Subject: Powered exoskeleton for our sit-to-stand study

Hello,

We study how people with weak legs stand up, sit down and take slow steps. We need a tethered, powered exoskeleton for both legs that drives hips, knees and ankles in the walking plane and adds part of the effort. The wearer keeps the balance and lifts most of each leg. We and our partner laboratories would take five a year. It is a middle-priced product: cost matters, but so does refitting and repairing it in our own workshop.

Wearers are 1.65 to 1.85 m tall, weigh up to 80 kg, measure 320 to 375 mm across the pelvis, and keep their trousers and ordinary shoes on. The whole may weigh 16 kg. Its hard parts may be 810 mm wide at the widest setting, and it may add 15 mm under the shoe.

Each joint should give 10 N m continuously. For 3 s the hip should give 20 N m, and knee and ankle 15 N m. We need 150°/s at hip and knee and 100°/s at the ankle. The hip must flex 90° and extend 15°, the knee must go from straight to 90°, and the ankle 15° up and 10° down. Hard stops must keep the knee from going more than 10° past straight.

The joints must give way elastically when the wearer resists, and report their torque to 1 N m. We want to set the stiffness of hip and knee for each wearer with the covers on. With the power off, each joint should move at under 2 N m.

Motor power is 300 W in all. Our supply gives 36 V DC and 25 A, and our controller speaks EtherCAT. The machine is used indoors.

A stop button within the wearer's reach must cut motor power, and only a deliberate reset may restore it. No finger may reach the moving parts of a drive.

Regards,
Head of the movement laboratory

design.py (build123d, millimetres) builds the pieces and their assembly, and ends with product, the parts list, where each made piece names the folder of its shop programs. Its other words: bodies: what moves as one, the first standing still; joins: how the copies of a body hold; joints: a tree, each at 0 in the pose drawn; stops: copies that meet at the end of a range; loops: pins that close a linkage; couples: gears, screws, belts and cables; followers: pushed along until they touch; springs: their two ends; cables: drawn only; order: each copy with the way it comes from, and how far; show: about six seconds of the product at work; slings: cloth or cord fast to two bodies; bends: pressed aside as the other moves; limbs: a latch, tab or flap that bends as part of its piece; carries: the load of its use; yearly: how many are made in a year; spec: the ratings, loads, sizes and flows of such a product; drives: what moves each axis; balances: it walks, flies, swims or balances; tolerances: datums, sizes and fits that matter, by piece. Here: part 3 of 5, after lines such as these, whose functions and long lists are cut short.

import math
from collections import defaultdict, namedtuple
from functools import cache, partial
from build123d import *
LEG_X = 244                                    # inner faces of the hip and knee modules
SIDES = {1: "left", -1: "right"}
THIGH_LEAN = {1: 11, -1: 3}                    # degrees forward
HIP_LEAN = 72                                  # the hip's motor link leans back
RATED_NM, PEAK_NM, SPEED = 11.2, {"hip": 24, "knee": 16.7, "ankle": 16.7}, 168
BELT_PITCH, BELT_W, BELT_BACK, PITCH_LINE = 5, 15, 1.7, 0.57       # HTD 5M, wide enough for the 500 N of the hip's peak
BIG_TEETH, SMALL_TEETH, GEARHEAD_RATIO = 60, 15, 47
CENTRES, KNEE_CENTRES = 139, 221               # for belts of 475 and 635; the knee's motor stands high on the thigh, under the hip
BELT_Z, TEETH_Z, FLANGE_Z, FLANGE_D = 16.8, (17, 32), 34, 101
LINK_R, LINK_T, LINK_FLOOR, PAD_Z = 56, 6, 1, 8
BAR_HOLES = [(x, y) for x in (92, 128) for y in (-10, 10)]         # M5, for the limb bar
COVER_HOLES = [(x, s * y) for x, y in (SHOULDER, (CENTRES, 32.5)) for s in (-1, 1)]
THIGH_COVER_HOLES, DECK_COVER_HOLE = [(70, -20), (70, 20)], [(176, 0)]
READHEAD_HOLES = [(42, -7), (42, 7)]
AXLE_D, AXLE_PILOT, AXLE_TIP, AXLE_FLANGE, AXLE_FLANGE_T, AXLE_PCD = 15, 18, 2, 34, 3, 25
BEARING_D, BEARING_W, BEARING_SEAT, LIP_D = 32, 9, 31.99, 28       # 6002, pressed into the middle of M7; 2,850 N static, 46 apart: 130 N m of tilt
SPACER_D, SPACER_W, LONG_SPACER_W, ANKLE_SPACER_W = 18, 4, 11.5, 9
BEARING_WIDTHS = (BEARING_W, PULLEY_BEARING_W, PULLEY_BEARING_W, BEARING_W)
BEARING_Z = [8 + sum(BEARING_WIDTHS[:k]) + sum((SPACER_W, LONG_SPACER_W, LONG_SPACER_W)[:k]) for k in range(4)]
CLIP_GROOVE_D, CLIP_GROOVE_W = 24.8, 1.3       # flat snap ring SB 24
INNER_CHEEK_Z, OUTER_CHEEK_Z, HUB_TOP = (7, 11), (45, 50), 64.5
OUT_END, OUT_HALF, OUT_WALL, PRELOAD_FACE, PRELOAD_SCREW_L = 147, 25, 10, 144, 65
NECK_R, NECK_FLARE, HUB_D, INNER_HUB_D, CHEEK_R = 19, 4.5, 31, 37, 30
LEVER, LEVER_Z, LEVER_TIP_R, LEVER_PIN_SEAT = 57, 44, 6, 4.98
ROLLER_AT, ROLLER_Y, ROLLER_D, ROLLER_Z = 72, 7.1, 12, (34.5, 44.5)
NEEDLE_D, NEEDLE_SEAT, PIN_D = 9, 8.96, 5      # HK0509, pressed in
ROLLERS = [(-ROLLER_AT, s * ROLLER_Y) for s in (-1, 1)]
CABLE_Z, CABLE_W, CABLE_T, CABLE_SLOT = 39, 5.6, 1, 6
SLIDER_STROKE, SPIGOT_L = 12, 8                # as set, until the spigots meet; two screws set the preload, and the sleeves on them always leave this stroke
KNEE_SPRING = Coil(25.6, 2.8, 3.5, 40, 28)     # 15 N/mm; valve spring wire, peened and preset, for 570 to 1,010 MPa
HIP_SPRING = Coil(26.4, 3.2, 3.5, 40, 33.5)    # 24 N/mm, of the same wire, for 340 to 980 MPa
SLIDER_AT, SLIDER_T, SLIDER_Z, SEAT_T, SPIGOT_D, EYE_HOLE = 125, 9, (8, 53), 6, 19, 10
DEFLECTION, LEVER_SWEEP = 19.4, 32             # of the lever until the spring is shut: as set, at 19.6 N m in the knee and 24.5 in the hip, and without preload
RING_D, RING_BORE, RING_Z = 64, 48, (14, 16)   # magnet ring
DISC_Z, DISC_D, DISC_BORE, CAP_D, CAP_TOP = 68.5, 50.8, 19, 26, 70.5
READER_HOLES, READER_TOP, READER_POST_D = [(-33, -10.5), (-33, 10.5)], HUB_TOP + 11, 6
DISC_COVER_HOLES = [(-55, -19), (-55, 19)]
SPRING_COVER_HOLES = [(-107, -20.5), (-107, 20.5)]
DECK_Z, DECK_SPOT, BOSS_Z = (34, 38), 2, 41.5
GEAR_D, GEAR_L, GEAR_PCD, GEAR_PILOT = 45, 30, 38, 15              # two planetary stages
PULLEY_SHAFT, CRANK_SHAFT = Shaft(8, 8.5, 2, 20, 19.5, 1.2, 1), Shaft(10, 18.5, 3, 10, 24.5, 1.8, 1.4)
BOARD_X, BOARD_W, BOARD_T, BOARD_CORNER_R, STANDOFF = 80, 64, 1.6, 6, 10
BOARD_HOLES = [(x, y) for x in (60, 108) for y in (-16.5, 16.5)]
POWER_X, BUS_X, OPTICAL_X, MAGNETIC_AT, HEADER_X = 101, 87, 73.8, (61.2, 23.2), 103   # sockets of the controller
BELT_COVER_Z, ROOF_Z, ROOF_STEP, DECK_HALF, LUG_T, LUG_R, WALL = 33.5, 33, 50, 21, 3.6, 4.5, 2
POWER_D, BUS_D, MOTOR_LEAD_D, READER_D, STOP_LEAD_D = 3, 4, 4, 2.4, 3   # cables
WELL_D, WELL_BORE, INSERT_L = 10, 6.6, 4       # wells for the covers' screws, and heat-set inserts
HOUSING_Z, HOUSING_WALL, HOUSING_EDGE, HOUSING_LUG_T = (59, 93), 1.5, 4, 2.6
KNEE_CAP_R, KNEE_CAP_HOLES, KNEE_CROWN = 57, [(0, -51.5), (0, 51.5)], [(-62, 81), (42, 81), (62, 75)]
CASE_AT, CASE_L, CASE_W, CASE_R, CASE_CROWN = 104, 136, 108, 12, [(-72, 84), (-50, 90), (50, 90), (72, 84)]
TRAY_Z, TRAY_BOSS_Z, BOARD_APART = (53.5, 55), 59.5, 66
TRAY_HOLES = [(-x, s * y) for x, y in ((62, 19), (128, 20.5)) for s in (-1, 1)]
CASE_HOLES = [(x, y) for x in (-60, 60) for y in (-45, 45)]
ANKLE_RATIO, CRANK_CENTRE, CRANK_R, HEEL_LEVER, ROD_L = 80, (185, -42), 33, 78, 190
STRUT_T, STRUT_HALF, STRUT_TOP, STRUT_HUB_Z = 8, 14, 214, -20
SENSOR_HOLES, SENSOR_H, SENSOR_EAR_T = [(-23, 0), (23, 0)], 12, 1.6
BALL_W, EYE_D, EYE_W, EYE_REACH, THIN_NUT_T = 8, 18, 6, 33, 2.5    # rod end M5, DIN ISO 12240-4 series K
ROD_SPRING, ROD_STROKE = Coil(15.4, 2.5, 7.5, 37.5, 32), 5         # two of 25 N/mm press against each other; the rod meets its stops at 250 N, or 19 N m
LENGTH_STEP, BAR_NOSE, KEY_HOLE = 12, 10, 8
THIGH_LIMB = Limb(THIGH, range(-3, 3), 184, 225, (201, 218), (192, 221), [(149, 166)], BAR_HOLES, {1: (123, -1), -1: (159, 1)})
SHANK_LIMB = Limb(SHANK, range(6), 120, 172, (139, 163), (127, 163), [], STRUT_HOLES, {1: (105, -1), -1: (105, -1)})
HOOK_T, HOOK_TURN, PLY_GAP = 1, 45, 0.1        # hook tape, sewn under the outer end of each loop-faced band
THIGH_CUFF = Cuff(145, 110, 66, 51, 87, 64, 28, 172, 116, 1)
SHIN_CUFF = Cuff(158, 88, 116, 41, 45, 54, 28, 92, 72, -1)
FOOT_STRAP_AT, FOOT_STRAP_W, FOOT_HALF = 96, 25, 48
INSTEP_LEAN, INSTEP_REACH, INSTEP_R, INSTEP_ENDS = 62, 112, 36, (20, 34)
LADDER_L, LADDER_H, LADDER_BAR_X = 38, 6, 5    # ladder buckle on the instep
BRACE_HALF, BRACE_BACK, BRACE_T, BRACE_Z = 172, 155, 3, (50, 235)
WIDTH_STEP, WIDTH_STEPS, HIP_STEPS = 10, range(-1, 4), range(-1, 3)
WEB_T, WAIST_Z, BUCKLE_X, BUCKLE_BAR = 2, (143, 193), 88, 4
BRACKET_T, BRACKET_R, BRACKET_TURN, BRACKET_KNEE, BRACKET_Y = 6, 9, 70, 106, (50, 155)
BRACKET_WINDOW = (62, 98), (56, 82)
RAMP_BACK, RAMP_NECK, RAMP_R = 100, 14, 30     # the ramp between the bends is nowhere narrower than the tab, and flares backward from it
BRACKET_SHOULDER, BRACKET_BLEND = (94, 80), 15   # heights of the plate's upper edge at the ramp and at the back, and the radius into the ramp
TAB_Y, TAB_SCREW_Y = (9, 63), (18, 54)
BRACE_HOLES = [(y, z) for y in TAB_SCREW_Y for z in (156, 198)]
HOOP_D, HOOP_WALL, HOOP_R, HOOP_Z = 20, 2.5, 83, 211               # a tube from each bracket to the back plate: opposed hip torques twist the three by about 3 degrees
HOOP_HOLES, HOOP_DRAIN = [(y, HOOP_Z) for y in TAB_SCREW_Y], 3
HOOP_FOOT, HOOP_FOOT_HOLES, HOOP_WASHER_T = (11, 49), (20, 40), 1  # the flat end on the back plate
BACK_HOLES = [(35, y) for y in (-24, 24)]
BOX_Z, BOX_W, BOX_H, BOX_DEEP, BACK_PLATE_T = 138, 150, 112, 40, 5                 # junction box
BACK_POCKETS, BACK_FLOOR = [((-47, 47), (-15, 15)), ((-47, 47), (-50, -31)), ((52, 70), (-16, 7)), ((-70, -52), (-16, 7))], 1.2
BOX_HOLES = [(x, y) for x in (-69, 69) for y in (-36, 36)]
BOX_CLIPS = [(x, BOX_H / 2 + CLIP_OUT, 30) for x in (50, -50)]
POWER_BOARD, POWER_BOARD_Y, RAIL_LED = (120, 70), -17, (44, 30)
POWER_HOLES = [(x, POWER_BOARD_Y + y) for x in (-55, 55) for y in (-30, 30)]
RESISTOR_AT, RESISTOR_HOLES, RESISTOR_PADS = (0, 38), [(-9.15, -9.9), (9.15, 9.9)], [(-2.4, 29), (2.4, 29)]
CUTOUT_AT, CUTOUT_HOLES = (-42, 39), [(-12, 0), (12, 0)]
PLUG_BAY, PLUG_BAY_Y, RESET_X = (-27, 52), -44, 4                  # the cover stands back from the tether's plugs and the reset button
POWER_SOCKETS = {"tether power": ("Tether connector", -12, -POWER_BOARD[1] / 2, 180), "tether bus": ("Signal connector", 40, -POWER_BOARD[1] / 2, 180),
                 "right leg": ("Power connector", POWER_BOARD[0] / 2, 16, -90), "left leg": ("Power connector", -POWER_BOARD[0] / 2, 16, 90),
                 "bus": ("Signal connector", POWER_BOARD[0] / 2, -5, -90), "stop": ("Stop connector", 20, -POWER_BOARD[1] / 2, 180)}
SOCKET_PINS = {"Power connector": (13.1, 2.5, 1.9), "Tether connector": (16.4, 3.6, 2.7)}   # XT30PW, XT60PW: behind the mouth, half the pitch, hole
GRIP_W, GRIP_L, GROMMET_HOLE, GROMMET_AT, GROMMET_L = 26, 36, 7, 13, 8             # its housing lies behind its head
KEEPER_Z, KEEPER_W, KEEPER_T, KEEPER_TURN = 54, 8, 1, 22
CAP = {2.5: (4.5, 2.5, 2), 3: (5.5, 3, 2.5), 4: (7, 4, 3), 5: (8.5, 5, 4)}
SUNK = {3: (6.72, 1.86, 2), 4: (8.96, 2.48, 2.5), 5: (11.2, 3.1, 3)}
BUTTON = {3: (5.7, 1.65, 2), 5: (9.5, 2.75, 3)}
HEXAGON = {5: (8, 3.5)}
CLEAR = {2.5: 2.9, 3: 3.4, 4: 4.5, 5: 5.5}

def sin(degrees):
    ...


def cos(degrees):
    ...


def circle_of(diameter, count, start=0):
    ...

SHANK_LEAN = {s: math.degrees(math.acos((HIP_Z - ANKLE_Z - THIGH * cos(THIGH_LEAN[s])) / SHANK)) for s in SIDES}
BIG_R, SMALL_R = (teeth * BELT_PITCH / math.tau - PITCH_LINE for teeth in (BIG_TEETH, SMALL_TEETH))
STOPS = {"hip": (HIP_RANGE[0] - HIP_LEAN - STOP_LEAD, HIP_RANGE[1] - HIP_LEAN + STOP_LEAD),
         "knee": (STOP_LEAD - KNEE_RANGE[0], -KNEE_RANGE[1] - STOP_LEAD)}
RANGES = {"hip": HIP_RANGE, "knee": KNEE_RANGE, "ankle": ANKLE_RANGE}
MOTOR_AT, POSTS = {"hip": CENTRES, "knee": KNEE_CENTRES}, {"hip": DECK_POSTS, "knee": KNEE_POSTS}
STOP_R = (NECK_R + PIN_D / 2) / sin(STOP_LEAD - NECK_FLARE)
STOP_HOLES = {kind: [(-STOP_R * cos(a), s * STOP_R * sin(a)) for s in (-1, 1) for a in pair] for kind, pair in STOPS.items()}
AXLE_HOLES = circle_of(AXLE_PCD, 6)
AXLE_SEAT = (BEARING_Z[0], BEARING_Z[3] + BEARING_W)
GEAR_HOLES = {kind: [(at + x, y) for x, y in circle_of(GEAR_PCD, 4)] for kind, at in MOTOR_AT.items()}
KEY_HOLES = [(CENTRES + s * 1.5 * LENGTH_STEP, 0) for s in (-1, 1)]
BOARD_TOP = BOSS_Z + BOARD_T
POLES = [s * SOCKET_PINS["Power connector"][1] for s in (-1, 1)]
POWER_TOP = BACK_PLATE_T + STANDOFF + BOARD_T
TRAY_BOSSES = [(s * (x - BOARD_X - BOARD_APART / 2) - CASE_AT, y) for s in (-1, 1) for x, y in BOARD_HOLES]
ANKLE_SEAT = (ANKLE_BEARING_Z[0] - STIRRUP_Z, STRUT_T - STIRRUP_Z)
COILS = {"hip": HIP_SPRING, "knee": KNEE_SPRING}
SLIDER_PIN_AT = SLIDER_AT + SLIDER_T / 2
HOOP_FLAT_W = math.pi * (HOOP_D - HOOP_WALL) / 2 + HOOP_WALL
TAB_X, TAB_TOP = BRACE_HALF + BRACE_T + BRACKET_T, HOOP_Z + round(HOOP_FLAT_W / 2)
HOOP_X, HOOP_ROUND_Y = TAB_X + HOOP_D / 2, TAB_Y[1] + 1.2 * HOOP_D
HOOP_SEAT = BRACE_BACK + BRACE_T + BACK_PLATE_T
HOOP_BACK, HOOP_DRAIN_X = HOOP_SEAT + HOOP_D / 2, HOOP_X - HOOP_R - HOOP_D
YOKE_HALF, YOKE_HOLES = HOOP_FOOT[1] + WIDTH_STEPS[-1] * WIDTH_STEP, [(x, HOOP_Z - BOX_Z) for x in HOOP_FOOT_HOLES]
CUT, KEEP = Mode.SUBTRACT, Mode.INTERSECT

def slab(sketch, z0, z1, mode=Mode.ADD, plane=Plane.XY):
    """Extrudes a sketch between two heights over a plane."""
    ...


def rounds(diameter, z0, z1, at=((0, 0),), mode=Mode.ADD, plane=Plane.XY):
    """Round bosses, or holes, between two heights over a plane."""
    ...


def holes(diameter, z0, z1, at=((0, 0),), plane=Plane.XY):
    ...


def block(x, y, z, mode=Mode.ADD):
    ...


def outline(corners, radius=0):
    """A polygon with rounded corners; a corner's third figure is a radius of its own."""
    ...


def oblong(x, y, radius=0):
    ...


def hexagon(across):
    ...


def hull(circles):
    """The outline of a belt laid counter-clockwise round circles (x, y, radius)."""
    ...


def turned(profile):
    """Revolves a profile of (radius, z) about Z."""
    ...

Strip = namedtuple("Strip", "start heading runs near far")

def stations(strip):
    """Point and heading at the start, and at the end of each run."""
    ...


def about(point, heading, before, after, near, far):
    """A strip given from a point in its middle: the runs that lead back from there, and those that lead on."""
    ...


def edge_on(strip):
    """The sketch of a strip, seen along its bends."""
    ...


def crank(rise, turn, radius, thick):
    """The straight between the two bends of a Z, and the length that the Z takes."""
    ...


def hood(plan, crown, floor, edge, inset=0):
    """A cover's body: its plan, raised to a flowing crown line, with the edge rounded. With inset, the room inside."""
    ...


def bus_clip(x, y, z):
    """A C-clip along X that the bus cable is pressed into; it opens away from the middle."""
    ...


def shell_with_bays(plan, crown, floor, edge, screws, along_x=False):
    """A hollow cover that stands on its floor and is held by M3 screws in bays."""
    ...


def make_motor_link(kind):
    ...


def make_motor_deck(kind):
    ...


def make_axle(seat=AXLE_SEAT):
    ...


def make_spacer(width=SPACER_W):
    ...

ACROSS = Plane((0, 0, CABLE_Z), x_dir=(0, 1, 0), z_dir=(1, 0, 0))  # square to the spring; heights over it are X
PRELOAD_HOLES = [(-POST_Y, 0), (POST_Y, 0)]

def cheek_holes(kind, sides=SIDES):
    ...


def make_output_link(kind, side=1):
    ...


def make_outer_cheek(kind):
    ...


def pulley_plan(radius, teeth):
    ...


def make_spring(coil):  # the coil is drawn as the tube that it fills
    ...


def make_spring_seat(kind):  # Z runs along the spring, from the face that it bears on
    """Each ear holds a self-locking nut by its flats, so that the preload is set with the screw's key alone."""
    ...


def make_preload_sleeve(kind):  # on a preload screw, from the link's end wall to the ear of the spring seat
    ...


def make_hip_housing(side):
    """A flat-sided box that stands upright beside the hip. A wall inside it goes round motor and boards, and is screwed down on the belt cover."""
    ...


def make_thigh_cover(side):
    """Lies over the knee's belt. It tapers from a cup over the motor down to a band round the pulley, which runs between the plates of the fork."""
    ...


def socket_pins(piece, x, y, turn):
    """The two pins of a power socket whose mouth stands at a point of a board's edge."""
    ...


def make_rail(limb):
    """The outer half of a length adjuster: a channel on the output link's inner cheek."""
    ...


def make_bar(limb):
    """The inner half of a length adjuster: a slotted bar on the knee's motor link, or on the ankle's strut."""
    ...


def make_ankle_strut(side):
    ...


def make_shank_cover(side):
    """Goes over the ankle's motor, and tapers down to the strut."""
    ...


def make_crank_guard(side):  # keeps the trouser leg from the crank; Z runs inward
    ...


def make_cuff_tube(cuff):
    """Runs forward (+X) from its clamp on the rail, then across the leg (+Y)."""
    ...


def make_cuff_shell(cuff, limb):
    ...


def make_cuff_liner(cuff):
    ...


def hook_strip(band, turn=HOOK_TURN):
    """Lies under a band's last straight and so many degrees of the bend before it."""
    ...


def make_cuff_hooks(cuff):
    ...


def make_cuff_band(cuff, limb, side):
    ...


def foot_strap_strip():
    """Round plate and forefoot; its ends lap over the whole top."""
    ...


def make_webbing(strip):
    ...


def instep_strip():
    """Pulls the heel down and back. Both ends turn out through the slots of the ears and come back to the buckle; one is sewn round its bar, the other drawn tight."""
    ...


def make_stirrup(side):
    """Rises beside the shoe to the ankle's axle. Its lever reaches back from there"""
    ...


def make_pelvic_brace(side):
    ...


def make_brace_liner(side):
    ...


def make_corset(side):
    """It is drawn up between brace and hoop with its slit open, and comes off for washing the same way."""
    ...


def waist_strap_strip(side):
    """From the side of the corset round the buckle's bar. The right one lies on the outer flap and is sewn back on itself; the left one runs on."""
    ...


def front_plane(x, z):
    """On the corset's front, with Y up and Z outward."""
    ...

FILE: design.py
def bracket_holes(pattern):
    """A pattern of the hip's motor link at each of its places, as far as it falls on the bracket."""
    row = sorted({(round(x + k * LENGTH_STEP), round(y)) for k in HIP_STEPS for x, y in pattern})
    return [at for x, y in row if (at := (x * sin(HIP_LEAN) - y * cos(HIP_LEAN), x * cos(HIP_LEAN) + y * sin(HIP_LEAN)))[0] < BRACKET_Y[1] - 5]


HIP_HOLES, HIP_KEY_HOLES = bracket_holes(BAR_HOLES + GEAR_HOLES["hip"][1:2]), bracket_holes(KEY_HOLES)  # screws, and the tensioning key


def bracket_strip():
    slope, _ = crank(LEG_X - BRACE_HALF - BRACE_T - BRACKET_T, BRACKET_TURN, BRACKET_R, BRACKET_T)
    return Strip((LEG_X - BRACKET_T, 0), 90, [BRACKET_KNEE, (BRACKET_R, BRACKET_TURN), slope, (BRACKET_R + BRACKET_T, -BRACKET_TURN), 85], 0, BRACKET_T)


def make_hip_bracket(side):  # its ends lie behind the corset and the module
    strip = bracket_strip()
    x, z, heading = stations(strip)[2]
    slope, low, high = strip.runs[2], BRACKET_Y, TAB_Y
    shoulder, back = BRACKET_SHOULDER
    ramp = Plane((x, 0, z), x_dir=(0, 1, 0), z_dir=(sin(heading), 0, -cos(heading)))
    with BuildPart() as bracket:
        slab(edge_on(strip._replace(runs=strip.runs[:2])), -low[1], -high[0], plane=Plane.XZ)
        slab(outline([(high[0], 140, 0), (high[0], shoulder), (low[0], 50), (70, 4), (low[1], 32), (low[1], back),
                      (RAMP_BACK, shoulder, BRACKET_BLEND), (RAMP_BACK, 140, 0)], 8), 0, 300, KEEP, Plane.YZ)
        slab(outline([(high[0], 0), (RAMP_BACK, 0), (high[1], slope - RAMP_NECK, RAMP_R), (high[1], slope), (high[0], slope)]), 0, BRACKET_T, plane=ramp)
        x, z, heading = stations(strip)[3]
        slab(edge_on(Strip((x, z), heading, [strip.runs[3], TAB_TOP - stations(strip)[4][1]], 0, BRACKET_T)), -high[1], -high[0], plane=Plane.XZ)
        fillet(bracket.edges().filter_by(Axis.X).group_by(Axis.Z)[-1], 8)
        slab(oblong(*BRACKET_WINDOW, 9), LEG_X - BRACKET_T, LEG_X, CUT, Plane.YZ)
        holes(CLEAR[5], LEG_X - BRACKET_T, LEG_X, HIP_HOLES, Plane.YZ)
        holes(KEY_HOLE, LEG_X - BRACKET_T, LEG_X, HIP_KEY_HOLES, Plane.YZ)
        holes(5, 0, LEG_X, BRACE_HOLES + HOOP_HOLES, Plane.YZ)
        if side < 0:
            mirror(about=Plane.YZ, mode=Mode.REPLACE)
    return bracket.part


def make_pelvic_hoop():  # one half, which is turned over for the other side; its ends are pressed flat
    taper = HOOP_ROUND_Y - TAB_Y[1]
    ends = [(Plane((HOOP_X, HOOP_ROUND_Y, HOOP_Z), x_dir=(-1, 0, 0), z_dir=(0, -1, 0)), TAB_Y[1] - TAB_Y[0]),
            (Plane((HOOP_FOOT[1] + taper, HOOP_BACK, HOOP_Z), x_dir=(0, -1, 0), z_dir=(-1, 0, 0)), HOOP_FOOT[1] - HOOP_FOOT[0])]
    with BuildPart() as hoop:
        with BuildLine() as path:
            FilletPolyline(ends[0][0].origin, (HOOP_X, HOOP_BACK, HOOP_Z), ends[1][0].origin, radius=HOOP_R)
        with BuildSketch(ends[0][0]):
            Circle(HOOP_D / 2)
            Circle(HOOP_D / 2 - HOOP_WALL, mode=CUT)
        sweep(path=path.line)
        for end, length in ends:
            flat = Plane(end * Pos(HOOP_D / 2 - HOOP_WALL, 0, taper))
            with BuildSketch(flat):
                SlotOverall(HOOP_FLAT_W, 2 * HOOP_WALL, rotation=90)
            extrude(amount=length)
            for wall, mode in ((0, Mode.ADD), (HOOP_WALL, CUT)):
                with BuildSketch(flat):
                    SlotOverall(HOOP_FLAT_W - 2 * wall, max(2 * (HOOP_WALL - wall), 0.1), rotation=90)
                with BuildSketch(end):
                    Circle(HOOP_D / 2 - wall)
                loft(ruled=True, mode=mode)
        holes(CLEAR[5], 0, LEG_X, HOOP_HOLES, Plane.YZ)
        holes(CLEAR[5], -HOOP_BACK, -HOOP_SEAT, [(x, HOOP_Z) for x in HOOP_FOOT_HOLES], Plane.XZ)
        holes(HOOP_DRAIN, HOOP_Z - HOOP_D, HOOP_Z + HOOP_D, [(HOOP_DRAIN_X, HOOP_BACK)])  # lets the anodising bath out
    return hoop.part


# Junction box: the origin lies on the brace's back, Y is up and Z backward.
def box_plan():
    return oblong((-BOX_W / 2, BOX_W / 2), (-BOX_H / 2, BOX_H / 2), 13)


def resistor_holes():
    return [(RESISTOR_AT[0] + x, RESISTOR_AT[1] + y) for x, y in RESISTOR_HOLES]


def cutout_holes():
    return [(CUTOUT_AT[0] + x, CUTOUT_AT[1] + y) for x, y in CUTOUT_HOLES]


def width_holes():
    """For the screws of both half braces and half hoops, at each step of width."""
    return sorted({(s * (x + k * WIDTH_STEP), y) for s in SIDES for k in WIDTH_STEPS for x, y in BACK_HOLES + YOKE_HOLES})


def make_back_plate():  # it shuts the junction box toward the wearer's back
    top, neck = TAB_TOP - BOX_Z, BOX_H / 2
    half = [(BOX_W / 2, -neck, 13), (BOX_W / 2, neck - 12, 20), (YOKE_HALF, neck, 20), (YOKE_HALF, top, 8)]
    with BuildPart() as plate:
        slab(outline(half + [(-x, y, r) for x, y, r in half[::-1]]), 0, BACK_PLATE_T)
        for x, y in BACK_POCKETS:
            slab(oblong(x, y, 7), BACK_FLOOR, BACK_PLATE_T, CUT)
        holes(5, 0, BACK_PLATE_T, width_holes())
        holes(3, 0, BACK_PLATE_T, BOX_HOLES)
        holes(2.5, 0, BACK_PLATE_T, POWER_HOLES + resistor_holes() + cutout_holes())
    return plate.part

def make_junction_cover():
    crown = [(-BOX_W / 2 - 4, BOX_DEEP - 4), (-35, BOX_DEEP + 4), (35, BOX_DEEP + 4), (BOX_W / 2 + 4, BOX_DEEP - 4)]
    deck, low = BACK_PLATE_T + STANDOFF, -BOX_H / 2
    bay = lambda wall: oblong((PLUG_BAY[0] - wall, PLUG_BAY[1] + wall), (low - 10, PLUG_BAY_Y + wall), 3 + wall)
    with BuildPart() as bay_wall:
        add(hood(box_plan(), crown, BACK_PLATE_T, 8, WALL / 2))
        slab(bay(WALL), deck + 11, 100, KEEP)
    with BuildPart() as cover:
        add(shell_with_bays(box_plan(), crown, BACK_PLATE_T, 8, BOX_HOLES, along_x=True))
        for socket, d, wires in (("right leg", POWER_D, POLES), ("left leg", POWER_D, POLES), ("bus", BUS_D, [0])):  # slots that slide over the cables and hold them
            _, x, y, _ = POWER_SOCKETS[socket]
            for at in (POWER_BOARD_Y + y + beside for beside in wires):
                slab(oblong((at - d / 2, at + d / 2), (0, POWER_TOP + 2.4 + d / 2), 1), *sorted((x, 2 * x)), CUT, Plane.YZ)
        add(bay_wall.part)
        slab(bay(0), 0, 100, CUT)  # it lifts off past the plugs, and cooling air comes in under the board
        slab(outline([(-58, low + 1), (-58, low - 16, 10), (-34, low - 16, 10), (-34, low + 1)]), 22, 28)  # an eye for the tether's snap hook
        holes(9, 22, 28, [(-46, low - 6)])
        holes(4, deck, 100, [(s * RAIL_LED[0], RAIL_LED[1] + POWER_BOARD_Y) for s in SIDES])
        for at in BOX_CLIPS:
            bus_clip(*at)
    return cover.part


def power_board_plan():
    with BuildSketch() as sketch:
        RectangleRounded(*POWER_BOARD, BOARD_CORNER_R)
    return sketch.sketch


def make_power_board():
    with BuildPart() as board:
        slab(power_board_plan(), 0, BOARD_T)
        holes(2.7, 0, BOARD_T, [(x, y - POWER_BOARD_Y) for x, y in POWER_HOLES])
        holes(1.55, 0, BOARD_T, RESISTOR_PADS)
        for socket in POWER_SOCKETS.values():
            if socket[0] in SOCKET_PINS:
                holes(SOCKET_PINS[socket[0]][2], 0, BOARD_T, socket_pins(*socket))
    return board.part


def grip_plan(inset=0):
    half = GRIP_W / 2 - inset
    return oblong((-half, half), (-half, half), 7 - inset)


def make_stop_housing():  # the fingers hold it and the thumb presses the button; it hangs level from the lead in its top (+Y)
    with BuildPart() as housing:
        slab(grip_plan(), -GRIP_L, 0)
        fillet(housing.edges().group_by(Axis.Z)[-1], 1.5)
        slab(grip_plan(WALL), -GRIP_L, -3, CUT)
        holes(GROMMET_HOLE, -GRIP_W, 0, [(0, -GROMMET_AT)], Plane.XZ)
        holes(16.2, -3, 0)  # 16 mm panel hole, IEC 60947-5-1
    return housing.part


def keeper_strip():
    r, turn = STOP_LEAD_D / 2, 50
    runs = [(r, turn), crank(STOP_LEAD_D, turn, r, KEEPER_T)[0], (r + KEEPER_T, -turn), 10]
    return about((0, STOP_LEAD_D), 180, runs, runs, 0, KEEPER_T)


def make_lead_keeper():
    """Hook tape over the stop button's lead. The one at the back is sewn down at both ends and takes the pull;
    the other two are sewn at the top only and peel open, which frees 400 of lead for the hand."""
    with BuildPart() as keeper:
        slab(edge_on(keeper_strip()), -KEEPER_W / 2, KEEPER_W / 2)
    return keeper.part


# ---- The pieces that share a model
make_hip_motor_link = partial(make_motor_link, "hip")
make_knee_motor_link = partial(make_motor_link, "knee")
make_hip_motor_deck = partial(make_motor_deck, "hip")
make_knee_motor_deck = partial(make_motor_deck, "knee")
make_hip_output_link = partial(make_output_link, "hip")
make_knee_output_link_left = partial(make_output_link, "knee", 1)
make_knee_output_link_right = partial(make_output_link, "knee", -1)
make_hip_outer_cheek = partial(make_outer_cheek, "hip")
make_knee_outer_cheek = partial(make_outer_cheek, "knee")
make_hip_spring = partial(make_spring, HIP_SPRING)
make_knee_spring = partial(make_spring, KNEE_SPRING)
make_hip_spring_seat = partial(make_spring_seat, "hip")
make_knee_spring_seat = partial(make_spring_seat, "knee")
make_hip_preload_sleeve = partial(make_preload_sleeve, "hip")
make_knee_preload_sleeve = partial(make_preload_sleeve, "knee")
make_rod_spring = partial(make_spring, ROD_SPRING)
make_ankle_axle = partial(make_axle, ANKLE_SEAT)
make_long_spacer = partial(make_spacer, LONG_SPACER_W)
make_ankle_spacer = partial(make_spacer, ANKLE_SPACER_W)
make_hip_housing_left = partial(make_hip_housing, 1)
make_hip_housing_right = partial(make_hip_housing, -1)
make_ankle_strut_left = partial(make_ankle_strut, 1)
make_ankle_strut_right = partial(make_ankle_strut, -1)
make_shank_cover_left = partial(make_shank_cover, 1)
make_shank_cover_right = partial(make_shank_cover, -1)
make_crank_guard_left = partial(make_crank_guard, 1)
make_crank_guard_right = partial(make_crank_guard, -1)
make_thigh_cover_left = partial(make_thigh_cover, 1)
make_thigh_cover_right = partial(make_thigh_cover, -1)
make_thigh_rail = partial(make_rail, THIGH_LIMB)
make_thigh_bar = partial(make_bar, THIGH_LIMB)
make_thigh_cuff_tube = partial(make_cuff_tube, THIGH_CUFF)
make_thigh_cuff_shell = partial(make_cuff_shell, THIGH_CUFF, THIGH_LIMB)
make_thigh_cuff_liner = partial(make_cuff_liner, THIGH_CUFF)
make_thigh_cuff_band_left = partial(make_cuff_band, THIGH_CUFF, THIGH_LIMB, 1)
make_thigh_cuff_band_right = partial(make_cuff_band, THIGH_CUFF, THIGH_LIMB, -1)
make_shank_rail = partial(make_rail, SHANK_LIMB)
make_shank_bar = partial(make_bar, SHANK_LIMB)
make_shank_cuff_tube = partial(make_cuff_tube, SHIN_CUFF)
make_shank_cuff_shell = partial(make_cuff_shell, SHIN_CUFF, SHANK_LIMB)
make_shank_cuff_liner = partial(make_cuff_liner, SHIN_CUFF)
make_shank_cuff_band_left = partial(make_cuff_band, SHIN_CUFF, SHANK_LIMB, 1)
make_shank_cuff_band_right = partial(make_cuff_band, SHIN_CUFF, SHANK_LIMB, -1)
make_thigh_cuff_hook_tape = partial(make_cuff_hooks, THIGH_CUFF)
make_shank_cuff_hook_tape = partial(make_cuff_hooks, SHIN_CUFF)
make_foot_strap = partial(make_webbing, foot_strap_strip())
make_foot_hook_tape = partial(make_webbing, hook_strip(foot_strap_strip(), 90))
make_instep_strap = partial(make_webbing, instep_strip())
make_stirrup_left = partial(make_stirrup, 1)
make_stirrup_right = partial(make_stirrup, -1)
make_hip_bracket_left = partial(make_hip_bracket, 1)
make_hip_bracket_right = partial(make_hip_bracket, -1)
make_pelvic_brace_left = partial(make_pelvic_brace, 1)
make_pelvic_brace_right = partial(make_pelvic_brace, -1)
make_brace_liner_left = partial(make_brace_liner, 1)
make_brace_liner_right = partial(make_brace_liner, -1)
make_corset_left = partial(make_corset, 1)
make_corset_right = partial(make_corset, -1)


# ================================================================ Bought parts
def key_socket(key, top, depth):
    slab(hexagon(key), top - depth, top, CUT)


@cache
def make_screw(standard, d, length):
    tip = [(0, -length), (0.4 * d, -length), (d / 2, 0.1 * d - length)]
    with BuildPart() as screw:
        if standard == "ISO4762":
            head, high, key = CAP[d]
            turned(tip + [(d / 2, 0), (head / 2, 0), (head / 2, 0.9 * high), (head / 2 - 0.1 * high, high), (0, high)])
            key_socket(key, high, 0.55 * high)
        elif standard == "ISO10642":
            head, high, key = SUNK[d]
            turned(tip + [(d / 2, -high), (head / 2, 0), (0, 0)])
            key_socket(key, 0, 0.7 * high)
        elif standard == "ISO7380":
            head, high, key = BUTTON[d]
            turned(tip + [(d / 2, 0), (head / 2, 0), (head / 2, 0.15 * high), (0.39 * head, 0.75 * high, 0.6 * d), (0.2 * head + 0.1, high), (0, high)])
            key_socket(key, high, 0.6 * high)
        elif standard == "ISO4017":
            key, high = HEXAGON[d]
            turned(tip + [(d / 2, 0), (key / 2 - 0.1, 0), (key / 2 + 0.9, 0.8), (key / 2 + 0.9, high - 0.8), (key / 2 - 0.1, high), (0, high)])
            slab(hexagon(key), -length, high, KEEP)
        else:
            turned(tip + [(d / 2, 0), (0, 0)])
            key_socket(d / 2, 0, 0.4 * length)
    return screw.part


def make_nut(d, key, hexagon_t, high):  # with the collar of a nylon insert, if it is higher than its hexagon
    with BuildPart() as nut:
        slab(hexagon(key), 0, hexagon_t)
        if high > hexagon_t:
            rounds(key - 0.4, hexagon_t, high)
            chamfer(nut.edges().sort_by(Axis.Z)[-1], 0.5)
        holes(d, 0, high)
    return nut.part


def make_insert(d):
    with BuildPart() as insert:
        rounds(d + 1, -INSERT_L, 0)
        holes(d, -INSERT_L, 0)
    return insert.part


def make_rod_end():  # its shank lies along Z, its bore along Y
    with BuildPart() as eye:
        rounds(EYE_D, -EYE_W / 2, EYE_W / 2, plane=Plane.XZ)
        chamfer(eye.edges().filter_by(GeomType.CIRCLE), 0.4)
        rounds(5, 0, EYE_REACH)
        Sphere(5.6, rotation=(90, 0, 0), mode=CUT)
    return eye.part


def make_rod_end_ball():
    with BuildPart() as ball:
        Sphere(5.55, rotation=(90, 0, 0))
        block((-EYE_D, EYE_D), (-BALL_W / 2, BALL_W / 2), (-EYE_D, EYE_D), KEEP)
        holes(5.02, -BALL_W, BALL_W, plane=Plane.XZ)
    return ball.part


def make_ankle_encoder():
    with BuildPart() as case:
        rounds(2 * NECK_R, 0, SENSOR_H)
        chamfer(case.edges().sort_by(Axis.Z)[-1], 3)
        slab(hull([(*at, 4) for at in SENSOR_HOLES]), 0, SENSOR_EAR_T)
        holes(LIP_D, 0, CAP_TOP - AXLE_SEAT[1] + 1)
        holes(CLEAR[2.5], 0, SENSOR_EAR_T, SENSOR_HOLES)
    return case.part


def make_dowel(length):
    with BuildPart() as dowel:
        rounds(PIN_D, 0, length)
        chamfer(dowel.edges().filter_by(GeomType.CIRCLE), 0.5)
    return dowel.part


def make_grooved_pin(length):  # ISO 8740; the ridges beside its grooves, which bite into the acetal, are left off
    with BuildPart() as pin:
        add(make_dowel(length))
        holes(0.6, 0, length, circle_of(PIN_D, 3, 60))
    return pin.part


def make_ring(outside, bore, width, edge=0):
    with BuildPart() as ring:
        rounds(outside, 0, width)
        holes(bore, 0, width)
        if edge:
            chamfer(ring.edges().filter_by(GeomType.CIRCLE), edge)
    return ring.part


def make_circlip():  # flat snap ring SB 24
    with BuildPart() as clip:
        rounds(CLIP_GROOVE_D, 0, 1.2)
        holes(CLIP_GROOVE_D - 3.5, 0, 1.2)
        block((0, 15), (-2.5, 2.5), (0, 1.2), CUT)
    return clip.part


def make_belt(centres):  # drawn by its back, which lies on the tips of the pulleys' teeth
    with BuildPart() as belt:
        slab(hull([(0, 0, BIG_R + BELT_BACK), (centres, 0, SMALL_R + BELT_BACK)]), BELT_Z, BELT_Z + BELT_W)
        slab(hull([(0, 0, BIG_R), (centres, 0, SMALL_R)]), BELT_Z, BELT_Z + BELT_W, CUT)
    return belt.part


def key_top(shaft):
    return shaft.d / 2 - shaft.key_seat + shaft.key


SET_SCREW_Z, SMALL_HUB_R = 11.5, 9
SET_SCREWS = {0: key_top(PULLEY_SHAFT), 90: PULLEY_SHAFT.d / 2}  # the angle of each, and the radius that it bears on
MOTOR_Z = DECK_Z[1] + GEAR_L


def make_small_pulley():
    shaft = PULLEY_SHAFT
    with BuildPart() as pulley:
        slab(pulley_plan(SMALL_R, SMALL_TEETH), TEETH_Z[0] - 0.5, TEETH_Z[1])
        rounds(28, TEETH_Z[0] - 1.5, TEETH_Z[0] - 0.5)
        rounds(28, TEETH_Z[1], TEETH_Z[1] + 1)
        rounds(2 * SMALL_HUB_R, 8, TEETH_Z[0])
        holes(shaft.d + 0.02, 8, TEETH_Z[1] + 1)
        block((0, shaft.d / 2 + shaft.keyway), (-shaft.key / 2, shaft.key / 2), (8, TEETH_Z[1] + 1), CUT)
        for angle in SET_SCREWS:
            holes(4, 0, SMALL_HUB_R, [(0, SET_SCREW_Z)], Plane.YZ.rotated((0, 0, angle)))
    return pulley.part


def make_gearhead(shaft):  # with the motor's flange, stator and Hall board
    with BuildPart() as case:
        rounds(GEAR_D, DECK_Z[1], MOTOR_Z)
        chamfer(case.edges().filter_by(GeomType.CIRCLE), 0.5)
        rounds(GEAR_PILOT, DECK_Z[1] - 3, DECK_Z[1])
        rounds(34, MOTOR_Z, MOTOR_Z + 3.5)
        rounds(43, MOTOR_Z + 3.5, MOTOR_Z + 5)
        block((-35, 0), (-12, 12), (MOTOR_Z + 3.5, MOTOR_Z + 5))
        block((-34, -26), (-10, 10), (MOTOR_Z + 5, MOTOR_Z + 10))
        rounds(35, MOTOR_Z + 5, MOTOR_Z + 18)
        holes(shaft.d + 0.04, DECK_Z[1] - 3, DECK_Z[1] + 14)
        holes(4.04, DECK_Z[1], MOTOR_Z + 18)
        holes(3, DECK_Z[1], DECK_Z[1] + 6, circle_of(GEAR_PCD, 4))
    return case.part


def make_key(shaft):
    with BuildPart() as key:
        with BuildSketch(Plane.YZ.offset(key_top(shaft))):
            with Locations((0, shaft.key_z)):
                SlotOverall(shaft.key_l, shaft.key, rotation=90)
        extrude(amount=-shaft.key)
    return key.part


def make_gearhead_shaft(shaft):
    with BuildPart() as output:
        rounds(shaft.d, shaft.end, DECK_Z[1] + 14)
        chamfer(output.edges().sort_by(Axis.Z)[0], 0.4)
        add(make_key(shaft), mode=CUT)
    return output.part


def make_motor_rotor():
    with BuildPart() as rotor:
        rounds(42.8, MOTOR_Z + 6, MOTOR_Z + 21.3)
        fillet(rotor.edges().sort_by(Axis.Z)[-1], 2)
        holes(36, MOTOR_Z + 6, MOTOR_Z + 19)
        rounds(4, DECK_Z[1] + 14.5, MOTOR_Z + 22)
        rounds(8, MOTOR_Z + 18, MOTOR_Z + 19)
    return rotor.part


def make_readhead():
    with BuildPart() as head:
        slab(oblong((27, 48), (-10.5, 10.5), 2), LINK_T, LINK_T + BOARD_T)
        block((27, 36), (-6, 6), (LINK_T, RING_Z[0] - 0.5))
        block((41, 48), (-3.5, 3.5), (LINK_T, RING_Z[0]))
        holes(2.7, LINK_T, LINK_T + BOARD_T, READHEAD_HOLES)
    return head.part


def make_optical_reader():
    with BuildPart() as reader:
        block((-41.5, -21), (-13.3, 13.3), (HUB_TOP, READER_TOP))
        block((-27.5, -20), (-14, 14), (DISC_Z - 0.7, DISC_Z + 1.1), CUT)
        block((-49, -41.5), (-7, 7), (HUB_TOP + 2, HUB_TOP + 7))
        holes(2.7, HUB_TOP, READER_TOP, READER_HOLES)
    return reader.part


def make_driver():
    with BuildPart() as driver:
        slab(oblong((56.5, 111.5), (-20, 20), 2), 0, BOARD_T)
        holes(2.7, 0, BOARD_T, BOARD_HOLES)
        block((60, 69), (-5, 5), (BOARD_T, 3))
        block((72, 78), (-10, 10), (BOARD_T, 7))
        for s in (-1, 1):
            block((66, 86), (s * 12, s * 18), (BOARD_T, 4.5))
        rounds(8, BOARD_T, 12, [(97, -13), (97, 13)])
    return driver.part


def make_header():
    with BuildPart() as header:
        block((-2.5, 2.5), (-8.9, 8.9), (0, STANDOFF))
    return header.part


def make_standoff():
    with BuildPart() as standoff:
        with BuildSketch():
            RegularPolygon(2.25, 6, major_radius=False)
        extrude(amount=STANDOFF)
        rounds(2.5, -5, 0)
        holes(2.5, STANDOFF - 6, STANDOFF)
    return standoff.part


def make_connector(width, high, inside, outside):  # at the end of a chain the plug is a blank, and the tether is left off
    """A socket on a board's edge with its keyed plug in it; the plug points along +Y."""
    with BuildPart() as pair:
        block((-width / 2, width / 2), (-inside, 0), (0, high))
        slab(outline([(-width / 2 + 0.6, 0.3), (width / 2 - 0.6, 0.3), (width / 2 - 0.6, high - 1.3), (width / 2 - 1.6, high - 0.3), (-width / 2 + 0.6, high - 0.3)]), -outside, 0, plane=Plane.XZ)
    return pair.part


def make_brake_resistor():
    with BuildPart() as resistor:
        block((-13.5, 13.5), (-7, 7), (0, 14))
        fillet(resistor.edges().filter_by(Axis.X).group_by(Axis.Z)[-1], 3)
        block((-13.5, 13.5), (-13.5, 13.5), (0, 2))
        rounds(2.5, -22, 22, [(0, 8)], plane=Plane.YZ)
        holes(2.9, 0, 2, RESISTOR_HOLES)
    return resistor.part


def make_thermal_cutout():  # half-inch bimetal disc
    with BuildPart() as cutout:
        slab(hull([(*CUTOUT_HOLES[0], 3.5), (0, -2, 6.5), (*CUTOUT_HOLES[1], 3.5), (0, 2, 6.5)]), 0, 2)
        rounds(16, 0, 12)
        block((-2.4, 2.4), (-13, 13), (10, 11))
        holes(2.9, 0, 2, CUTOUT_HOLES)
    return cutout.part


def make_stop_button():  # panel face at z = 0
    with BuildPart() as button:
        turned([(0, -28), (7.3, -28), (7.3, -10), (8, -10), (8, 0), (10.5, 0), (10.5, 3), (7, 3), (7, 9), (14.5, 9), (14.5, 17, 4), (0, 19)])
    return button.part


def make_grommet():  # with a sleeve that grips the lead; the wall's outer face is at z = 0
    r, bore = GROMMET_HOLE / 2, STOP_LEAD_D / 2
    with BuildPart() as grommet:
        turned([(bore, -WALL - 1.5), (r, -WALL - 1.5), (r + 0.8, -WALL - 0.5), (r + 0.8, -WALL), (r, -WALL), (r, 0), (r + 1.5, 0), (r + 1.5, 1.5), (3, 2.5), (2.3, GROMMET_L), (bore, GROMMET_L)])
    return grommet.part


def make_stop_lid():
    with BuildPart() as lid:
        slab(grip_plan(), -GRIP_L - WALL, -GRIP_L)
        slab(grip_plan(WALL + 0.1), -GRIP_L, 3 - GRIP_L)
        slab(grip_plan(2 * WALL), -GRIP_L, 3 - GRIP_L, CUT)
        chamfer(lid.edges().group_by(Axis.Z)[0], 1)
    return lid.part


def make_buckle():  # side-release buckle for 50 mm webbing, shut; Z is away from the corset
    bars = []
    for side in SIDES:
        strip = waist_strap_strip(side)
        (x, y, heading), r = stations(strip)[-3], side * strip.runs[-2][0]
        bar = front_plane(BUCKLE_X, 0).to_local_coords(Vector(x - r * sin(heading), y + r * cos(heading), 0))
        bars.append((bar.X, bar.Z))
    with BuildPart() as buckle:
        slab(oblong((-25, 25), (-30, 30), 3), 0, 11)
        fillet(buckle.edges().group_by(Axis.Z)[-1], 2)
        for s in (-1, 1):
            block((s * 14, s * 26), (-25.5, 25.5), (0, 11), CUT)
            slab(oblong((-6, 8), (s * 25, s * 36), 3), 3, 11, CUT)
        block((-10.3, -9.7), (-30, 30), (9.5, 11), CUT)
        rounds(BUCKLE_BAR, -27, 27, bars, plane=Plane.XZ)
    return buckle.part


def make_instep_buckle():
    z, half, end = INSTEP_REACH + 2 * WEB_T + PLY_GAP + BUCKLE_BAR / 2 + 0.05, FOOT_STRAP_W / 2 + 0.5, LADDER_L / 2
    with BuildPart() as buckle:
        for s in SIDES:
            slab(oblong((-end, end), (z - LADDER_H / 2, z + LADDER_H / 2), 1.5), *sorted((s * half, s * (half + 3))), plane=Plane.XZ)
        rounds(BUCKLE_BAR, -half, half, [(s * LADDER_BAR_X, z) for s in SIDES], plane=Plane.XZ)
        rounds(3, -half, half, [(s * (end - 2), z + 1.2) for s in SIDES], plane=Plane.XZ)
    return buckle.part


# ================================================================ Where the copies stand, and how they go together
PLACES, BODIES, LEGS = defaultdict(list), defaultdict(list, pelvis=[]), {}
ORDER, JOINS, JOINTS, PINS, ENDS, COUPLES, DRIVES, SPRINGS, SLINGS, CABLES = [], [], [], [], [], [], [], [], [], []
SCREWS = {"Axle screw": ("ISO10642", 3, 8), "Axle end screw": ("ISO10642", 5, 16), "Deck screw": ("ISO4762", 4, 35),
          "Gearhead screw": ("ISO7380", 3, 8), "Set screw": ("ISO4026", 4, 5), "Cheek screw": ("ISO10642", 4, 14),
          "Board screw": ("ISO4762", 2.5, 6), "Reader screw": ("ISO4762", 2.5, 16), "Long cover screw": ("ISO4762", 3, 35), "Cover screw": ("ISO4762", 3, 8),
          "Rail screw": ("ISO10642", 5, 16), "Bar screw": ("ISO7380", 5, 16), "Support screw": ("ISO10642", 4, 14),
          "Shell screw": ("ISO10642", 4, 10), "Pinch screw": ("ISO4762", 5, 16), "Sole screw": ("ISO10642", 3, 8), "Pinch bolt": ("ISO4017", 5, 16), "Hip screw": ("ISO7380", 5, 12),
          "Brace screw": ("ISO10642", 5, 10), "Hoop screw": ("ISO7380", 5, 10), "Ankle motor screw": ("ISO10642", 3, 8), "Crank screw": ("ISO7380", 5, 20),
          "Heel screw": ("ISO10642", 5, 20), "Piston screw": ("ISO4762", 5, 65)}
FLIP = Rot(180, 0, 0)


def put(piece, body, place):
    PLACES[piece].append(place)
    BODIES[body].append(name := f"{piece}-{len(PLACES[piece])}")
    return name


def put_all(piece, body, frame, at, z, turn=Rot(0, 0, 0)):
    return [put(piece, body, frame * Pos(x, y, z) * turn) for x, y in at]


def point(frame, *xyz):
    return [round(v, 4) for v in (frame * Pos(*xyz)).position]


def way(frame, *xyz):
    return [round(v, 6) for v in ((frame * Pos(*xyz)).position - frame.position).normalized()]


def step(copies, frame=None, side=(0, 0, 1), travel=60):
    copies = {"put": [copies] if isinstance(copies, str) else copies}
    return {**copies, "from": way(frame, *side), "travel": travel} if frame is not None else copies


def wound(*copies):
    return [{"put": [copy], "in_place": "wound"} for copy in copies]


def group(name, *steps):
    ORDER.append({"group": name, "steps": list(steps)})
    return "@" + name


def frame_at(side, x, y, z, lean):
    """A module's frame on one side, with its output direction leaning forward."""
    return Plane((side * x, y, z), x_dir=(0, sin(lean), cos(lean)), z_dir=(side, 0, 0)).location


def posed(side, kind):
    return {"hip": THIGH_LEAN[side], "knee": THIGH_LEAN[side] + SHANK_LEAN[side], "ankle": SHANK_LEAN[side]}[kind]


BELOW = (0, 0, -1)


def hinge(name, on, moves, frame, z, forward=True):
    return {"name": name, "type": "hinge", "on": on, "moves": moves, "at": point(frame, 0, 0, z), "axis": [-1 if forward else 1, 0, 0]}


def travel(side, kind):
    return [round(a - posed(side, kind), 2) for a in RANGES[kind]]


def controller_steps(name, body, b):
    """A controller with its sockets and its driver, in the frame b of a deck."""
    on_edge = lambda x, s: b * Pos(x, s * BOARD_W / 2, BOARD_TOP) * Rot(0, 0, 90 - 90 * s)
    board, header = put("Controller board", body, b * Pos(BOARD_X, 0, BOSS_Z)), put("Driver header", body, b * Pos(HEADER_X, 0, BOARD_TOP))
    sockets = [put(piece, body, on_edge(x, s)) for piece, x in (("Power connector", POWER_X), ("Signal connector", BUS_X)) for s in (1, -1)]
    sockets += [put("Reader connector", body, on_edge(OPTICAL_X, 1)), put("Readhead connector", body, b * Pos(*MAGNETIC_AT, BOARD_TOP) * Pos(0, 2, 4) * Rot(90, 0, 0)), header]
    JOINS.extend([socket, board, "solder"] for socket in sockets)
    return [step(group(f"{name} controller", step(board), step(sockets, b)), b), step(put_all("Standoff", body, b, BOARD_HOLES, BOARD_TOP), b),
            step(put("Motor driver", body, b * Pos(0, 0, BOARD_TOP + STANDOFF)), b), step(put_all("Board screw", body, b, BOARD_HOLES, BOARD_TOP + STANDOFF + BOARD_T), b)]


def case_frame(side, o):
    """The middle of the board case, with Y forward."""
    return o * Pos(-CASE_AT, 0, 0) * Rot(0, 0, 90 - 90 * side)


def board_frames(side, o):
    """Of the case's two controllers: the bus comes in at the back of the first, and leaves at the back of the second."""
    return [case_frame(side, o) * Rot(0, 0, turn) * Pos(-BOARD_X - BOARD_APART / 2, 0, TRAY_BOSS_Z - BOSS_Z) for turn in (180, 0)]


def knee_motor_frame(side, m):
    """Its plug points backward."""
    return m * Pos(KNEE_CENTRES, 0, 0) * Rot(0, 0, 90 * side)


def hip_covers(side, m, o, upper, lower):
    boards = controller_steps(f"{SIDES[side]} hip", upper, m)
    for k, up, out in ((0, 15, 90), (2, 8, 70)):  # both boards slide in under the motor's plug
        boards[k] = {"put": boards[k]["put"], "path": [[up * v for v in way(m, 0, 0, 1)], [out * v for v in way(m, 0, 1, 0)]]}
    return [*boards, step(put("Disc cover", lower, o), o, travel=90), step(put_all("Cover screw", lower, o, DISC_COVER_HOLES, OUTER_CHEEK_Z[1] + LUG_T), o),
            step(put("Spring cover", lower, o), o, travel=90), step(put_all("Cover screw", lower, o, SPRING_COVER_HOLES, OUTER_CHEEK_Z[1] + LUG_T), o),
            step(put(f"Hip housing {SIDES[side]}", upper, m), m, travel=70), step(put_all("Long cover screw", upper, m, COVER_HOLES, BELT_COVER_Z + HOUSING_LUG_T), m, travel=100)]


def knee_covers(side, o, lower):
    name, case, face = SIDES[side], case_frame(side, o), OUTER_CHEEK_Z[1] + LUG_T
    tray, inserts = put("Board tray", lower, o), put_all("Board insert", lower, o, TRAY_BOSSES, TRAY_BOSS_Z) + put_all("Cover insert", lower, case, CASE_HOLES, TRAY_Z[1])
    JOINS.extend([insert, tray, "press"] for insert in inserts)
    knee, ankle = board_frames(side, o)
    return [step(group(f"{name} tray", step(tray), step(inserts, o)), o), step(put_all("Cover screw", lower, o, TRAY_HOLES, face), o),
            *controller_steps(f"{name} knee", lower, knee), *controller_steps(f"{name} ankle", lower, ankle),
            step(put("Knee housing", lower, o), o), step(put_all("Cover screw", lower, o, KNEE_CAP_HOLES, face), o),
            step(put("Board case", lower, case), o), step(put_all("Cover screw", lower, case, CASE_HOLES, TRAY_Z[1] + LUG_T), o)]

def module(side, kind, m, o, upper, lower):
    """A hip or knee module: its motor link in frame m on the upper body, its output link in frame o on the lower one."""
    name, word, hip = f"{SIDES[side]} {kind}", kind.title(), kind == "hip"
    lever, slide, pinion, rotor = (f"{name} {part}" for part in ("lever", "slider", "pinion", "rotor"))
    motor, centre, sizes = m * Pos(MOTOR_AT[kind], 0, 0), [(0, 0)], ("Bearing", "Pulley bearing", "Pulley bearing", "Bearing")
    inner = [put(f"{size} inner ring", upper, m * Pos(0, 0, z)) for size, z in zip(sizes, BEARING_Z)]
    outer = [put(f"{size} outer ring", body, o * Pos(0, 0, z)) for size, z, body in zip(sizes, BEARING_Z, (lower, lever, lever, lower))]
    bearing = [list(pair) for pair in zip(inner, outer)]
    spacer = [put(piece, upper, m * Pos(0, 0, z + width)) for piece, z, width in zip(("Spacer", "Long spacer", "Long spacer"), BEARING_Z, BEARING_WIDTHS)]

    link, pins = put("Hip output link" if hip else f"Knee output link {SIDES[side]}", lower, o), put_all("Roller pin", lower, o, ROLLERS, 0)
    link_group = group(f"{name} output link", step(link), step(bearing[0], o), step(pins, o))
    pulley, ring = put("Lever pulley", lever, o), put("Encoder magnet ring", lever, o * Pos(0, 0, RING_Z[0]))
    clip, lid = put("Circlip", lever, o * Pos(0, 0, BEARING_Z[1] - CLIP_GROOVE_W)), put("Pulley lid", lever, o)
    pulley_group = group(f"{name} pulley", step(pulley), step(bearing[2], o, BELOW), step(spacer[1], o, BELOW), step(bearing[1], o, BELOW), step(clip, o, BELOW), step(ring, o, BELOW), step(lid, o))
    cheek = put(f"{word} outer cheek", lower, o)
    cheek_group = group(f"{name} cheek", step(cheek), step(bearing[3], o, BELOW))
    idlers = {f"{name} roller {k + 1}": o * Pos(*at) for k, at in enumerate(ROLLERS)}
    rollers = [put("Roller", body, place) for body, place in idlers.items()]
    needles = [put("Needle bearing", body, place * Pos(0, 0, ROLLER_Z[0] + 0.5)) for body, place in idlers.items()]
    roller_groups = [group(body, step(roller), step(needle, o)) for body, roller, needle in zip(idlers, rollers, needles)]

    case, shaft, bell = put("Gearmotor case", upper, motor if hip else knee_motor_frame(side, m)), put("Gearmotor shaft", pinion, motor), put("Gearmotor rotor", rotor, motor)
    small, key, belt = put("Small pulley", pinion, motor), put("Shaft key", pinion, motor), put(f"{word} toothed belt", upper, m)
    motor_group = group(f"{name} gearmotor", step([case, shaft, bell]), step(put(f"{word} motor deck", upper, m), m, BELOW),
                        step(put_all("Gearhead screw", upper, m, GEAR_HOLES[kind], DECK_Z[0], FLIP), m, BELOW), step(key, m, (1, 0, 0), 10), step(small, m, BELOW),
                        *[step(put("Set screw", pinion, motor * Rot(0, 0, a) * Pos(r + SCREWS["Set screw"][2], 0, SET_SCREW_Z) * Rot(0, 90, 0)), m, (cos(a), sin(a), 0)) for a, r in SET_SCREWS.items()],
                        *wound(belt))  # the loose belt is hung between the small pulley's flanges; the large pulley has none below, and drops into its loop

    along, seat_at = o * ACROSS.location, COILS[kind].fitted - SLIDER_AT
    seat, spring = put(f"{word} spring seat", lower, along * Pos(0, 0, seat_at) * FLIP), put(f"{word} spring", lower, along * Pos(0, 0, -SLIDER_AT))
    slider, cable = put("Slider", slide, along * Pos(0, 0, -SLIDER_AT)), put("Flat cable", slide, o)
    lever_pin, slider_pin = put("Lever pin", lever, o * Pos(-LEVER, 0, FLANGE_Z)), put("Slider pin", slide, o * Pos(-SLIDER_PIN_AT, 0, SLIDER_Z[1] - 28))
    spring_group = group(f"{name} spring", step(seat), step(spring, o, (-1, 0, 0)), step(slider, o, (-1, 0, 0)))  # it goes in free, and the screws preload it once the cable is pinned
    cap, disc, reader = put("Axle cap", upper, m), put("Encoder disc", upper, m * Pos(0, 0, DISC_Z)), o if hip else o * Rot(0, 0, 180)
    pinned = [(-STOP_R * cos(a), side * STOP_R * sin(a)) for a in STOPS[kind]]
    stops = put_all("Stop pin", upper, m, pinned, 0)
    blanks = put_all("Blanking screw", upper, m, [at for at in STOP_HOLES[kind] if at not in pinned], 0, FLIP)  # locked in for good, so that the pins fit this side's holes only
    guard = [step(put("Belt cover" if hip else f"Thigh cover {SIDES[side]}", upper, m), m, travel=100)]
    if not hip:
        guard.append(step(put_all("Cover screw", upper, m, THIGH_COVER_HOLES, LINK_T + LUG_T) + put_all("Cover screw", upper, m, DECK_COVER_HOLE, DECK_Z[1] + LUG_T), m))

    built = group(name, step(put(f"{word} motor link", upper, m)), step(put("Axle", upper, m), m, BELOW, 80),
                  step(put_all("Axle screw", upper, m, AXLE_HOLES, -AXLE_FLANGE_T, FLIP), m, BELOW),
                  step(put("Magnetic encoder readhead", upper, m), m), step(put_all("Board screw", upper, m, READHEAD_HOLES, LINK_T + BOARD_T), m),
                  step(link_group, m, travel=70), step(spacer[0], m), step(motor_group, m, travel=70), step(put_all("Deck screw", upper, m, POSTS[kind], DECK_Z[1] - DECK_SPOT), m, travel=100),
                  *guard, step(pulley_group, m),
                  step(spring_group, o), step(put_all(f"{word} preload sleeve", lower, along, PRELOAD_HOLES, OUT_WALL - OUT_END), o),
                  step(put_all("Nut", lower, along, PRELOAD_HOLES, seat_at), o, (1, 0, 0), 8),
                  step(put_all("Preload screw", lower, along, PRELOAD_HOLES, -PRELOAD_FACE, FLIP), o, (-1, 0, 0), 75),
                  {"put": [cable], "in_place": "threaded"}, step([lever_pin, slider_pin], o), *[step(g, o) for g in roller_groups],
                  step(spacer[2], m), step(cheek_group, o), step(put_all("Cheek screw", lower, o, cheek_holes(kind, [side]), OUTER_CHEEK_Z[1]), o),
                  step(cap, m), step(put_all("Axle end screw", upper, m, centre, CAP_TOP), m), step(disc, m),
                  step(put("Optical encoder reader", lower, reader), reader, (-1, 0, 0), 25), step(put_all("Reader screw", lower, reader, READER_HOLES, READER_TOP), o),
                  *(hip_covers(side, m, o, upper, lower) if hip else knee_covers(side, o, lower)), step(blanks, m, BELOW), step(stops, m, BELOW))

    JOINS.extend([[a, b, "press"] for a, b in [*zip(outer, (link, pulley, pulley)), *zip(needles, rollers), *[(pin, link) for pin in pins], (lever_pin, pulley), (slider_pin, slider)]])
    JOINS.extend([[ring, pulley, "glue"], [lid, pulley, "glue"], [disc, cap, "glue"]])
    JOINS.extend([[outer[3], cheek, "glue"], [small, shaft, "glue"]])  # retaining compound; in the small pulley it takes the play from the key
    span, stroke, turns = travel(side, kind), SLIDER_STROKE, partial(hinge, forward=hip)
    JOINTS.extend([{**turns(name, upper, lower, m, TEETH_Z[1]), "range": span},
                   {"name": slide, "type": "slide", "on": lower, "moves": slide, "at": point(along, 0, 0, -SLIDER_AT), "axis": way(o, 1, 0, 0), "range": [0, stroke]},
                   {**turns(lever, lower, lever, m, TEETH_Z[1]), "range": [-DEFLECTION, DEFLECTION], "after": {slide: stroke}},
                   *[turns(body, upper, body, motor, TEETH_Z[1]) for body in (pinion, rotor)], *[turns(body, lower, body, place, CABLE_Z) for body, place in idlers.items()]])
    ENDS.extend([{"joint": name, "at": at, "between": [link, stop]} for at, stop in zip(span, stops)] + [{"joint": slide, "at": stroke, "between": [slider, seat]}])  # the taut cable ends the slider's way back
    COUPLES.extend([{"follows": pinion, "drive": name, "between": [small, pulley], "belt": belt},  # the belt turns the lever, and the joint follows that through the spring
                    {"follows": rotor, "drive": pinion, "ratio": GEARHEAD_RATIO, "between": [bell, shaft], "unit": True}])
    DRIVES.append({"joint": name, "by": [case, bell], "rated": RATED_NM, "peak": PEAK_NM[kind], "speed": SPEED, "brake": False})
    SPRINGS.append({"copy": spring, "from": [lower, point(along, 0, 0, seat_at)], "to": [slide, point(along, 0, 0, -SLIDER_AT)]})
    SLINGS.append([cable, lever, slide])
    return built


def linkage(angle):
    """Where the pins at the heel and on the crank lie, with the toes so many degrees up."""
    heel, centre = Vector(-HEEL_LEVER * sin(angle), -HEEL_LEVER * cos(angle)), Vector(*CRANK_CENTRE)
    apart = (heel - centre).length
    opening = math.degrees(math.acos((apart ** 2 + CRANK_R ** 2 - ROD_L ** 2) / (2 * apart * CRANK_R)))
    return heel, centre + (heel - centre).normalized().rotate(Axis.Z, opening) * CRANK_R


def ankle_motor_frame(side, a):
    """Its plug points forward."""
    return a * Pos(CRANK_CENTRE[0], side * CRANK_CENTRE[1], STRUT_T - DECK_Z[1]) * Rot(0, 0, -90 * side)
